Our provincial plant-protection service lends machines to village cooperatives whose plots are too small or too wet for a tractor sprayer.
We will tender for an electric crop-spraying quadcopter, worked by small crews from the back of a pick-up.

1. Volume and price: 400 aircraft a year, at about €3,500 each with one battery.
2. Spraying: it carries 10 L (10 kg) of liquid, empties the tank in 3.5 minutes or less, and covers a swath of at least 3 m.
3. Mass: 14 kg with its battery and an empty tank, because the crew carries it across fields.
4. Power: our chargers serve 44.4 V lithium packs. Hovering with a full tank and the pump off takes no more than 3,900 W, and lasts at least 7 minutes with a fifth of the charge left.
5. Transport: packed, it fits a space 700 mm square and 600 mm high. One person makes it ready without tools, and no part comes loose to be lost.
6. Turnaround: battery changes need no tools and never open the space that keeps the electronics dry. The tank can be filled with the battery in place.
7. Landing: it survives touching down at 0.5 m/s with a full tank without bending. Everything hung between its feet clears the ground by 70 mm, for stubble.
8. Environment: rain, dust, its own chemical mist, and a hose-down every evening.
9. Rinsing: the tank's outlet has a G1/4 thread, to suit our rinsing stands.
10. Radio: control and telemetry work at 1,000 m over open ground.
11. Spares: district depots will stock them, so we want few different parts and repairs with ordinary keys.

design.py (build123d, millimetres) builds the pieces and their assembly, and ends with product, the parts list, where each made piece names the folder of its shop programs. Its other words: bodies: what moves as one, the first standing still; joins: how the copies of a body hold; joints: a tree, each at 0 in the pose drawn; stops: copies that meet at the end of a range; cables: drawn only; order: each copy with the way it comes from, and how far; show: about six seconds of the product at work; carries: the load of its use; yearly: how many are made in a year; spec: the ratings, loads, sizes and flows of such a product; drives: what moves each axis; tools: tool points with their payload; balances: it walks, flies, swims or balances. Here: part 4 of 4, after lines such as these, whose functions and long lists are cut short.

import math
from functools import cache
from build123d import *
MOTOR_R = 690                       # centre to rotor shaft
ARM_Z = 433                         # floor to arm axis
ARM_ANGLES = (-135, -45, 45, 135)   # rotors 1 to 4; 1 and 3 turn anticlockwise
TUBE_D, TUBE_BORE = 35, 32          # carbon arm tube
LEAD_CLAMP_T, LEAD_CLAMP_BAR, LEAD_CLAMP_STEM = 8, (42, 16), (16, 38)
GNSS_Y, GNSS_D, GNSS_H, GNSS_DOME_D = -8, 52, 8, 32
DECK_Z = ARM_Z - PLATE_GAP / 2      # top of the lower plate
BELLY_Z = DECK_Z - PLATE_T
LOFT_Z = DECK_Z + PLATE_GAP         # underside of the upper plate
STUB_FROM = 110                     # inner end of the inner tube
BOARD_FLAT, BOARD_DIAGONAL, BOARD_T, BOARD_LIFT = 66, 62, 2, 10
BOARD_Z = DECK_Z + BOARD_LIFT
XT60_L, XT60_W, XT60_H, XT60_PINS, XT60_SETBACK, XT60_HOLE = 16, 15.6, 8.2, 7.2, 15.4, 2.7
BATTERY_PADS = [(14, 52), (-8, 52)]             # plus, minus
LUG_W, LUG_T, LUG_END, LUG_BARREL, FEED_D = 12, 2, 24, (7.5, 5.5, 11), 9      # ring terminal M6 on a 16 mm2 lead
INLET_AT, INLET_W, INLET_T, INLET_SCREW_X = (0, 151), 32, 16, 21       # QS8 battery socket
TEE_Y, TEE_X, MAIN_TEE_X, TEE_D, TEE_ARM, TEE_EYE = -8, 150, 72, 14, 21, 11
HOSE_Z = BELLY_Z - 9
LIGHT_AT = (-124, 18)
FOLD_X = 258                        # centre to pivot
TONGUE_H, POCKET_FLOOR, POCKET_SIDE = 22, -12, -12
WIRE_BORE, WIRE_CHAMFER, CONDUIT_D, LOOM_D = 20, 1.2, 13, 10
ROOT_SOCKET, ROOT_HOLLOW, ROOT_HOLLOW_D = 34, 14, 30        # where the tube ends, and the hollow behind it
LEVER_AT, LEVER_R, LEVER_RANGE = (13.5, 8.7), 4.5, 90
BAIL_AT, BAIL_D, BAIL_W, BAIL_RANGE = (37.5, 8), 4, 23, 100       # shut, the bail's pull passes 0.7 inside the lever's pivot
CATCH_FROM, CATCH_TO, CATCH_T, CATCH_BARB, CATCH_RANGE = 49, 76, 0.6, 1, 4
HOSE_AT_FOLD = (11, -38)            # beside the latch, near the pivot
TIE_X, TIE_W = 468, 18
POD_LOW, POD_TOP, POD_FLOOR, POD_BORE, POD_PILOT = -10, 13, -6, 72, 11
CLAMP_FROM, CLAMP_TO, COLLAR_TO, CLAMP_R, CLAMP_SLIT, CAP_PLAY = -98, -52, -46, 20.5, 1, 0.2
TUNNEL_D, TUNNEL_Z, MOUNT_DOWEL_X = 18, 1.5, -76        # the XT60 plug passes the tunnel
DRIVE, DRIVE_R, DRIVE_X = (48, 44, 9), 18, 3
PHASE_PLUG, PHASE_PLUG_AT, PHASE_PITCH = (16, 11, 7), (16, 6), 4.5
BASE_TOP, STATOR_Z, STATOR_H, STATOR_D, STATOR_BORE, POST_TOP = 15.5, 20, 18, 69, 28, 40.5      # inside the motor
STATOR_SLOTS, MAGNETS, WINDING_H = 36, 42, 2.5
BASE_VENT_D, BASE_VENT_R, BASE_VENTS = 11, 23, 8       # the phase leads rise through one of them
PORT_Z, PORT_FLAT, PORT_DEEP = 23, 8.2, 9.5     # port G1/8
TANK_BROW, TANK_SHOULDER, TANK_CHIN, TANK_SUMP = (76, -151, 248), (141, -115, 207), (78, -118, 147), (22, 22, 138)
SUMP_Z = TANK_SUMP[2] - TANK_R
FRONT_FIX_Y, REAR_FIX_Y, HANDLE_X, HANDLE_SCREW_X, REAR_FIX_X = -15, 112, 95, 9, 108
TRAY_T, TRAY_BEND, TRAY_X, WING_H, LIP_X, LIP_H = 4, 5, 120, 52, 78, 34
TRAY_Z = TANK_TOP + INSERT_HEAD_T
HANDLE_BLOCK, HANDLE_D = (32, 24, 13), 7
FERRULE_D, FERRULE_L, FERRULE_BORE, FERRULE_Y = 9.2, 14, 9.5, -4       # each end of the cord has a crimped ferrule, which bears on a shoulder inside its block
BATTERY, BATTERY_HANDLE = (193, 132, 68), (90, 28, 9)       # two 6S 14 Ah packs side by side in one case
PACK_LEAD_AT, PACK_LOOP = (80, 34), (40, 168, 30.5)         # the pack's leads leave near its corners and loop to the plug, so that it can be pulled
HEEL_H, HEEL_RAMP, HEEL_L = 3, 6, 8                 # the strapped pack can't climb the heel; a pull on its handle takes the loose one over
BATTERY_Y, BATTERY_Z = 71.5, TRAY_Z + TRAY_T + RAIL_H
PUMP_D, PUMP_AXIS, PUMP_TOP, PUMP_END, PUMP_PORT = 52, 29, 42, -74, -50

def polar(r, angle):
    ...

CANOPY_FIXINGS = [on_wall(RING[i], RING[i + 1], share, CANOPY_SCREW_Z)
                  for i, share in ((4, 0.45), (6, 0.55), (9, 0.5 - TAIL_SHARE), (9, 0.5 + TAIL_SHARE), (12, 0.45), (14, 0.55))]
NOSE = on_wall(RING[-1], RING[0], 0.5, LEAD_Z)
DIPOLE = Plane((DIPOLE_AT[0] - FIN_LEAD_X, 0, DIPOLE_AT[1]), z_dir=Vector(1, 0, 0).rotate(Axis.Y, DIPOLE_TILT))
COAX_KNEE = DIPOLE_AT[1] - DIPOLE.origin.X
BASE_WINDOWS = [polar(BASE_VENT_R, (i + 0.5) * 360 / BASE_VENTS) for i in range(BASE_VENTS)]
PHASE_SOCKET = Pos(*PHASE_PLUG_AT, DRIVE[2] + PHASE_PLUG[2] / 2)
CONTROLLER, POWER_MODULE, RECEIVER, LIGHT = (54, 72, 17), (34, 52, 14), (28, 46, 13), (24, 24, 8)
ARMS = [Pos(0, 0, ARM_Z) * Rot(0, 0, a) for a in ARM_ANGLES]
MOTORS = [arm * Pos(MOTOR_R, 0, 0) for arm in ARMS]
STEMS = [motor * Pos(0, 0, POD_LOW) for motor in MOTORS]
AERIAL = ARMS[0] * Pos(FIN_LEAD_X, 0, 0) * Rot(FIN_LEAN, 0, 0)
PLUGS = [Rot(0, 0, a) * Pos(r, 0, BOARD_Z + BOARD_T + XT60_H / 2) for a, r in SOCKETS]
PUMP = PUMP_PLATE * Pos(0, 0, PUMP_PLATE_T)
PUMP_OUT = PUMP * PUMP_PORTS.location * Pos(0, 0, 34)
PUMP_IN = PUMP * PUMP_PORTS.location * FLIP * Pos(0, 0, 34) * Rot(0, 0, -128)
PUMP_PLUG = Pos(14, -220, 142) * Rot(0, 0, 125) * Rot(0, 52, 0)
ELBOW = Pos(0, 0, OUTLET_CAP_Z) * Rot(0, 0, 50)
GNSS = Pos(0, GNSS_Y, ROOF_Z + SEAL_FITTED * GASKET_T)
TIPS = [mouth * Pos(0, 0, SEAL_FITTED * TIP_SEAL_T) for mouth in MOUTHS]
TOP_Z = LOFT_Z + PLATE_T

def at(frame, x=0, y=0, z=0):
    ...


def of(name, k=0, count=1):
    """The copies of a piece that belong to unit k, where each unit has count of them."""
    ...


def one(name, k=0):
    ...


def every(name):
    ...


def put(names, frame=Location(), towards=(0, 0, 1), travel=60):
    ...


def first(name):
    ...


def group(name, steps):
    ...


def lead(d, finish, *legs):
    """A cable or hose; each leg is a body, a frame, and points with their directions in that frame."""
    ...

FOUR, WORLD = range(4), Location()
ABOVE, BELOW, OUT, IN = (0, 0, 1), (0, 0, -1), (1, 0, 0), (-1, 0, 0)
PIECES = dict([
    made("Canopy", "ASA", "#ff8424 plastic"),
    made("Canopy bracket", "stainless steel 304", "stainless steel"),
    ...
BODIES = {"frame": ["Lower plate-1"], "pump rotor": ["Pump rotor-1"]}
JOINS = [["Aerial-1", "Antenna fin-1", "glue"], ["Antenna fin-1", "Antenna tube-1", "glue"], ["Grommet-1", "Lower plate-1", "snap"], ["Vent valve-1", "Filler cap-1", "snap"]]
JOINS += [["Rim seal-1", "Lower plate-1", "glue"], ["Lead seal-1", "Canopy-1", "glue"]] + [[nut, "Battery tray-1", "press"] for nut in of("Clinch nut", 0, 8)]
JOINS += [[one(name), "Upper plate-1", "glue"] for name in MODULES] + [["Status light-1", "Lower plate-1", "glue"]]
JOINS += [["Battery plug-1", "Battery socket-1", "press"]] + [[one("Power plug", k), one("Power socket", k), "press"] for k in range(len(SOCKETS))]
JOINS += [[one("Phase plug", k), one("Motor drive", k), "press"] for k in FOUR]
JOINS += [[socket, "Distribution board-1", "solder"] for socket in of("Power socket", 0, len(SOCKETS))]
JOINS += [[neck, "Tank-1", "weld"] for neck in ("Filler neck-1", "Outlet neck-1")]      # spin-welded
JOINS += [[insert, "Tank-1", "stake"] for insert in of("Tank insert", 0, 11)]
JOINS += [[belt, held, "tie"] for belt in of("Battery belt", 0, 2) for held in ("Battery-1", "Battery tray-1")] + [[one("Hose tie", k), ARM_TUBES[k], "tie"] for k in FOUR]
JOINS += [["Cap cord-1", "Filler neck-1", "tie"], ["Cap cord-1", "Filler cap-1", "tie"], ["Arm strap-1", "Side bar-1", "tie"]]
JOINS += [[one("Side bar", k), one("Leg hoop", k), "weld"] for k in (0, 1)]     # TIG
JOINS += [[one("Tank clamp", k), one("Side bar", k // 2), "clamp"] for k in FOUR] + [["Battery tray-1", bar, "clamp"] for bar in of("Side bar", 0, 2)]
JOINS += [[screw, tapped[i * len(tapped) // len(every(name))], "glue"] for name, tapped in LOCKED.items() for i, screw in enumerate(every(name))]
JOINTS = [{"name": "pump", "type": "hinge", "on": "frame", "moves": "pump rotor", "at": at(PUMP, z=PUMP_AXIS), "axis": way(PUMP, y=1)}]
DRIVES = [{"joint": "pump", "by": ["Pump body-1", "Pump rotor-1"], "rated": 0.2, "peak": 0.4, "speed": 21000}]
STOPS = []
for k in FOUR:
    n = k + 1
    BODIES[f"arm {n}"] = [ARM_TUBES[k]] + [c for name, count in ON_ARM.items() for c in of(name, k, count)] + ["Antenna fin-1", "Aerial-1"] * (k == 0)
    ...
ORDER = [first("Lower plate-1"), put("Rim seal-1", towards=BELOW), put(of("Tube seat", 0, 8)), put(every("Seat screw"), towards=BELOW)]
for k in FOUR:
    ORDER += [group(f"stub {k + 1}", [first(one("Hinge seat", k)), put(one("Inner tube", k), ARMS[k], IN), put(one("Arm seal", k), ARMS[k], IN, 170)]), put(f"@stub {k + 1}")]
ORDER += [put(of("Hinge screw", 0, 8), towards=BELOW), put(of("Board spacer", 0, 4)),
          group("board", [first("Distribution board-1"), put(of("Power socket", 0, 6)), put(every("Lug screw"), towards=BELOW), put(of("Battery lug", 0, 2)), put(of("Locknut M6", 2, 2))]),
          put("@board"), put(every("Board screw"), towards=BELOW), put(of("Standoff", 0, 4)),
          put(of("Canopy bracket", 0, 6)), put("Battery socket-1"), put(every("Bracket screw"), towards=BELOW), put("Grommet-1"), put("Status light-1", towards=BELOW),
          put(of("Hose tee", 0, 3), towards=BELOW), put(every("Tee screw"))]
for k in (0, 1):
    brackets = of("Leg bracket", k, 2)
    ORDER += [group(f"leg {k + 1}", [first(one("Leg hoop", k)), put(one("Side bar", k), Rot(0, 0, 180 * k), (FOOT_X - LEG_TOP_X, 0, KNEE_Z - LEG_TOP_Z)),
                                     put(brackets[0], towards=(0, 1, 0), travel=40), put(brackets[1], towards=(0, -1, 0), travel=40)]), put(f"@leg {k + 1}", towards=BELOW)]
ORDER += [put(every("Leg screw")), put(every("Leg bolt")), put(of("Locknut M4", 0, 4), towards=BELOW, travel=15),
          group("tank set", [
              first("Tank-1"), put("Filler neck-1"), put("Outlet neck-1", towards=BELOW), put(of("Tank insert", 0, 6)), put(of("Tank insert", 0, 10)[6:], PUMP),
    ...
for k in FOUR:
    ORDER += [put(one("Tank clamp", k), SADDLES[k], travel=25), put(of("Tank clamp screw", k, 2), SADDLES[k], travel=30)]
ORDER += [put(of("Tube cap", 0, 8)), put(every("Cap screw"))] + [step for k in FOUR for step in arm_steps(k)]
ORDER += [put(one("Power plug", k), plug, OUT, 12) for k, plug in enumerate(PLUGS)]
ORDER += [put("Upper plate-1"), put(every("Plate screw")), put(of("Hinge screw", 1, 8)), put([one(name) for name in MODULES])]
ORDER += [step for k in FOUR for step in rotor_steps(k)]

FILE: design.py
ORDER += [group("canopy set", [first("Canopy-1"), put("Antenna gasket-1"), put("Satellite antenna-1"), put("Antenna ring-1"), put(every("Antenna screw"), towards=BELOW),
                               put("Lead clamp-1", NOSE.location), put("Nose screw-1", NOSE.location), put("Locknut M3-1", NOSE.location, BELOW, 20),
                               put("Lead seal-1", NOSE.location, BELOW, 20)]),
          put("@canopy set", travel=130), *[put(one("Canopy screw", k), wall.location, travel=12) for k, wall in enumerate(CANOPY_FIXINGS)],
          put("Pump plug-1", towards=BELOW), put("Strainer-1"),
          group("filler set", [first("Filler cap-1"), put("Vent valve-1"), put("Filler seal-1", towards=BELOW)]), put("@filler set"),
          {"put": ["Cap cord-1"], "in_place": "tied"}, {"put": ["Arm strap-1"], "in_place": "tied"},
          {"put": ["Battery-1"], "path": [[0, 0, HEEL_H], [0, 300, 0]]}, {"put": of("Battery belt", 0, 2), "in_place": "tied"}, put("Battery plug-1", towards=BELOW, travel=15)]

# Rails: 44.4 V from the battery, 87 A in a full hover and 244 A for seconds, through its fuse and anti-spark plug (the isolator) and two 16 mm2 leads
#   to bolted lugs on the distribution board;
#   5 V 3 A from the power module, behind a 2 A fuse, to flight controller, receiver, satellite antenna, flow meter and status light.
# Rotors 1 to 4: each has its drive in the mount, fed by two 12 AWG leads from an XT60 socket (60 A peak) and a signal lead from the controller;
#   three 14 AWG phase leads go from a keyed plug on the drive to the stator.
# Pump: its own drive, 3.4 A. The sleeved nose lead has three cores: plus and minus from an XT60 socket behind a 7 A fuse, and the PWM command
#   from the flight controller's pump output. All three pass the three-pole pump plug and the pump's own three-core lead.
# There are no brakes, encoders or stop button: the drives stop when their signal is lost.
RED, DARK, HOSE = "red rubber", "black rubber", "#ecece6 plastic"
AFT, FORE = (0, 1, 0), (0, -1, 0)
MODULE_Z, SOCKET_Z, LUG_Z = TOP_Z + 8, PLUGS[0].position.Z, BOARD_Z + BOARD_T + LUG_BARREL[0] / 2

CONDUIT_TO, LOOP_STEP, LOOP_RADII = FOLD_X + 80, 15, (4, 9, 12, 12.5, 12.5, 12.5, 12, 9, 4)
LOOM = {"plus": (2.3, -1.2), "minus": (-2.3, -1.2), "signal": (0, 2.9), "coax": (0, -4.2)}       # each lead's place in the grommets and the conduit
PHASE_WINDOW = BASE_WINDOWS[BASE_VENTS // 2 - 1]


def along_arm(k, name, phase):
    """A lead's way out through the fold, and two slack turns in the arm's tube: 60 mm to spare, of which the fold takes 44."""
    turns = [polar(r, phase + 90 * i) for i, r in enumerate(LOOP_RADII)]
    loop = [((CONDUIT_TO + 10 + LOOP_STEP * i, y, z), (LOOP_STEP, -z * math.pi / 2, y * math.pi / 2)) for i, (y, z) in enumerate(turns)]
    return (("frame", ARMS[k], [((x, *LOOM[name]), OUT) for x in (STUB_FROM - 3, FOLD_X + POCKET_FLOOR)]),
            (f"arm {k + 1}", ARMS[k], [((x, *LOOM[name]), OUT) for x in (FOLD_X + ROOT_HOLLOW, CONDUIT_TO - 10)] + loop))


def into_pod(k, name, end):
    y, z = LOOM[name]
    return f"arm {k + 1}", MOTORS[k], [((CLAMP_TO - 4, y, TUNNEL_Z + z), OUT), ((CLAMP_TO + 7, y, TUNNEL_Z + z), OUT), ((DRIVE_X - DRIVE[0] / 2, *end), OUT)]


CABLES = []
for k in FOUR:
    arm, body = ARMS[k], f"arm {k + 1}"
    sx, sy = (math.copysign(1, c) for c in polar(1, ARM_ANGLES[k]))
    for side, name, colour in ((1, "plus", RED), (-1, "minus", DARK)):
        CABLES.append(lead(4.5, colour, ("frame", arm, [((BOARD_DIAGONAL + XT60_L, side * XT60_PINS / 2, SOCKET_Z - ARM_Z), OUT)]),
                           *along_arm(k, name, 90 - side * 90), into_pod(k, name, (side * 2.6, -3))))
    CABLES.append(lead(3, "white rubber", ("frame", WORLD, [((sx * 14, sy * 33, MODULE_Z), (0, sy, 0)), ((sx * 18, sy * 68, LOFT_Z), (sx * 0.4, 0, -1)), ((sx * 45, sy * 62, 440), (sx, 0, 0))]),
                       *along_arm(k, "signal", 90), into_pod(k, "signal", (0, 1))))
    # Split nylon conduit takes the leads across the fold: it is fast at the inner grommet, bends about the pivot clear of both mouths, and slides in the root
    CABLES.append(lead(CONDUIT_D, "black plastic", ("frame", arm, [((x, 0, 0), OUT) for x in (STUB_FROM + 6, FOLD_X + POCKET_FLOOR)]),
                       (body, arm, [((x, 0, 0), OUT) for x in (FOLD_X + ROOT_HOLLOW, CONDUIT_TO)])))
    # Half a slack turn over the drive lets the motor lie beside the pod
    for i, colour in zip((-1, 0, 1), ("blue rubber", "yellow rubber", "orange rubber")):
        r, y, z = PHASE_PLUG_AT[0] + i * PHASE_PITCH, PHASE_PLUG_AT[1] - PHASE_PLUG[1], POD_FLOOR + PHASE_SOCKET.position.Z
        end = Vector(PHASE_WINDOW) + Vector(-i * 2, 1 - 3 * abs(i))
        CABLES.append(lead(3.5, colour, (body, MOTORS[k], [((r, y, z), FORE), ((0, y - r + 0.5, z - 1), IN), ((PHASE_WINDOW[0] - i * 3.6, y - 1, z - 1.5), AFT),
                                                           ((end.X, end.Y + 0.5, STATOR_Z - WINDING_H), ABOVE)])))
    CABLES.append(lead(8, HOSE, ("frame", WORLD, [((sx * TEE_X, TEE_Y + sy * (TEE_ARM - 8), HOSE_Z), (0, sy, 0)), ((sx * (TEE_X + 1), sy * 85, HOSE_Z - 1), (0, sy, 0))]),
                       ("frame", arm, [((FOLD_X - 20, *HOSE_AT_FOLD), OUT)]),
                       (body, arm, [((FOLD_X + 70, HOSE_AT_FOLD[0] - 2, -34), (1, -0.05, 0.12)), ((TIE_X, 0, -TUBE_D / 2 - 4.3), OUT), ((MOTOR_R - 100, 0, -28), (1, 0, -0.1)),
                                    ((MOTOR_R - 45, 0, POD_LOW - PORT_Z), OUT), ((MOTOR_R - PORT_FLAT - 3, 0, POD_LOW - PORT_Z), OUT)])))
for side, colour, (pad_x, pad_y) in zip((1, -1), (RED, DARK), BATTERY_PADS):
    x, y = INLET_AT[0] + side * 8, INLET_AT[1]
    CABLES += [lead(FEED_D, colour, ("frame", WORLD, [((side * PACK_LEAD_AT[0], BATTERY_Y + BATTERY[1] / 2, BATTERY_Z + PACK_LEAD_AT[1]), AFT),
                                                      ((side * PACK_LOOP[0], PACK_LOOP[1], BATTERY_Z + PACK_LOOP[2]), (-side, -0.15, 0.2)), ((x, y, BELLY_Z - 28), ABOVE)])),
               lead(FEED_D, colour, ("frame", WORLD, [((x, y - INLET_T / 2, DECK_Z + 9), FORE), ((pad_x, pad_y + LUG_END, LUG_Z), FORE)])),
               lead(3, colour, ("frame", WORLD, [((BOARD_FLAT + XT60_L, side * XT60_PINS / 2, SOCKET_Z), OUT), ((104, side * 3 - 3, 445), ABOVE), ((73, side * 3 - 6, MODULE_Z), IN)]))]
# Two loose turns under the roof let the canopy lie beside the frame while the satellite antenna is plugged in
GNSS_LOOP = [((x, y + 14, 503 - 3 * i), (-y, x, -2)) for i in range(8) for x, y in [polar(36, 90 * i - 20)]]
CABLES += [
    lead(4, DARK, ("frame", WORLD, [((39, 0, MODULE_Z), IN), ((27, 0, MODULE_Z), IN)])),
    lead(3, DARK, ("frame", WORLD, [((-40, 10, MODULE_Z), OUT), ((-27, 10, MODULE_Z), OUT)])),
    lead(4, DARK, ("frame", WORLD, [(GNSS.position, BELOW), ((14, GNSS_Y - 4, 506), (1, -0.1, -0.2)), *GNSS_LOOP, ((30, 20, 481), AFT), ((14, 64, 472), (-1, 0, -0.4)), ((0, 33, MODULE_Z), FORE)])),
    lead(1.4, DARK, ("frame", WORLD, [((-68, -4, MODULE_Z), IN), ((-100, -10, LOFT_Z), BELOW), ((-76, -48, 434), (0.3, -1, -0.3))]), *along_arm(0, "coax", 270),
         ("arm 1", AERIAL, [((0, 0, 15), ABOVE), ((0, 0, COAX_KNEE - 2), ABOVE), (DIPOLE.origin, DIPOLE.z_dir)])),
    lead(2.5, DARK, ("frame", WORLD, [((LIGHT_AT[0] + LIGHT[0] / 2, LIGHT_AT[1], BELLY_Z - 4), OUT), ((-94, 5, 398), (0.3, -1, -0.5)), ((-88, -14, 394), FORE), ((-85.4, -26, BELLY_Z - 5), ABOVE),
                                      ((-85.4, -26, LOFT_Z), ABOVE), ((-68, -26, MODULE_Z + 5), OUT), ((-27, -26, MODULE_Z + 4), OUT)])),
    lead(5, DARK, ("frame", PUMP_IN, [((0, 0, 58), ABOVE)]),
         ("frame", WORLD, [((-152, -140, 205), (-0.15, 0.2, 1)), ((-143, -95, 295), (0.25, 0.5, 1)), ((-98, -38, 380), (0.4, 0.5, 1)), ((-89.3, -26, BELLY_Z - 4), ABOVE),
                           ((-89.3, -26, DECK_Z + 8), ABOVE), ((-89, -31, LOFT_Z), ABOVE), ((-66, -32, MODULE_Z + 8), OUT), ((-27, -31, MODULE_Z + 2), OUT)])),
    lead(9, DARK, ("frame", WORLD, [((0, -BOARD_FLAT - XT60_L, SOCKET_Z), FORE)]), ("frame", NOSE.location, [((0, 0, -6), ABOVE), ((0, 0, LEAD_CLAMP_T), ABOVE)]),
         ("frame", WORLD, [((-16, -200, 378), (-0.35, -0.25, -1)), ((-32, -210, 295), (0, -0.1, -1)), ((-21, -220, 222), (0.35, -0.1, -1)), ((14, -231, 172), (0.35, 0, -1))]),
         ("frame", PUMP_PLUG, [((0, 0, 0), OUT)])),
    lead(5, DARK, ("frame", PUMP_PLUG, [((2 * XT60_L, 0, 0), OUT)]), ("frame", WORLD, [((0, -168, 96), AFT)]), ("frame", PUMP, [((0, PUMP_END, PUMP_AXIS - 6), AFT)])),
    lead(2.5, "white rubber", ("frame", WORLD, [((0, -33, MODULE_Z), FORE), ((0, -68, LOFT_Z), (0, -1, -1)), ((0, -88, SOCKET_Z + 8), (0, -1, -0.6)),        # the pump's command
                                                ((0, -104, SOCKET_Z + 1), FORE)])),
    lead(12, HOSE, ("frame", ELBOW, [((-12, 0, -14), IN), ((-34, 0, -14), IN)]), ("frame", PUMP_IN, [((0, -32, 44), AFT), ((0, -10, 44), AFT)])),
    lead(8, HOSE, ("frame", PUMP_OUT, [((0, 0, 26), ABOVE), ((0, 0, 48), ABOVE)]),
         ("frame", WORLD, [((158, -148, 190), (0.5, 0.2, 1)), ((168, -125, 262), (-0.15, 0.3, 1)), ((128, -100, 335), (-0.7, 0.2, 1)),
                           ((MAIN_TEE_X, -40, HOSE_Z), AFT), ((MAIN_TEE_X, TEE_Y - 10, HOSE_Z), AFT)])),
    *[lead(8, HOSE, ("frame", WORLD, [((MAIN_TEE_X + s * 12, TEE_Y, HOSE_Z), (s, 0, 0)), ((s * (TEE_X - 10), TEE_Y, HOSE_Z), (s, 0, 0))])) for s in (1, -1)],
    lead(HANDLE_D - 0.2, DARK, ("frame", Pos(0, FRONT_FIX_Y, TRAY_Z + TRAY_T + HANDLE_BLOCK[2] / 2),        # the braided cord that the unclamped tank is carried by
                                [((-HANDLE_X, FERRULE_Y + FERRULE_L, 0), FORE), ((-HANDLE_X, -12, 0), FORE), ((-62, -38, -4), OUT), ((0, -40, -6), OUT), ((62, -38, -4), OUT),
                                 ((HANDLE_X, -12, 0), AFT), ((HANDLE_X, FERRULE_Y + FERRULE_L, 0), AFT)])),
]


def pose(kind, value, count=4):
    return {f"{kind} {k + 1}": value for k in range(count)}


# Out of the sump, through the pump, and from an arm's hose to both of its tips
FLOWS = [{"of": "water", "bar": 0.02, "in": [0, 0, SUMP_Z - 4], "out": at(ELBOW, -25, 0, -14), "bore": 4},
         {"of": "water", "bar": 3.5, "in": at(PUMP_IN, 0, -22, 44), "out": at(PUMP_OUT, z=38), "bore": 6},
         *[{"of": "water", "bar": 3, "in": at(STEMS[0], -PORT_FLAT - 15, 0, -PORT_Z), "out": at(tip, z=4), "bore": 3} for tip in TIPS[:2]]]
UNLATCH = [{**pose("catch", catch), **pose("latch", lever), **pose("bail", bail)}
           for catch, lever, bail in ((0, 0, 0), (CATCH_RANGE, 0, 0), (CATCH_RANGE, 30, 11.5), (0, 60, 26.5), (0, LEVER_RANGE, BAIL_RANGE))]
SHOW = [*[{"move": move, "seconds": 0.15} for move in UNLATCH[1:]], {"move": {**pose("fold", 70), **pose("blade", 50, 8)}, "seconds": 1},
        {"move": {**pose("fold", 0), **pose("blade", 0, 8)}, "seconds": 1}, *[{"move": move, "seconds": 0.15} for move in UNLATCH[-2::-1]],
        {"move": {**pose("rotor", 2520), "pump": 2520}, "seconds": 3.3, "steady": True}]
product = {
    "name": "Crop-spraying quadcopter, 10 L", "yearly": 400, "balances": True,
    "pieces": PIECES, "bodies": BODIES, "joins": JOINS, "joints": JOINTS, "stops": STOPS, "drives": DRIVES,
    "tools": [{"on": "Tank-1", "at": [0, 0, TANK_SHOULDER[2]], "payload_kg": 10}],
    "carries": [{"on": ["Tank-1"], "newtons": 100}],
    "cables": CABLES, "order": ORDER,
    "show": SHOW,
    "spec": {"grams": 14000, "volts": 44.4, "watts": 3900, "flows": FLOWS, "mates": [["Outlet cap-1", "G1/4"]], "loads": [{"in": "Nozzle stem-1", "bar": 3.5}]},
}
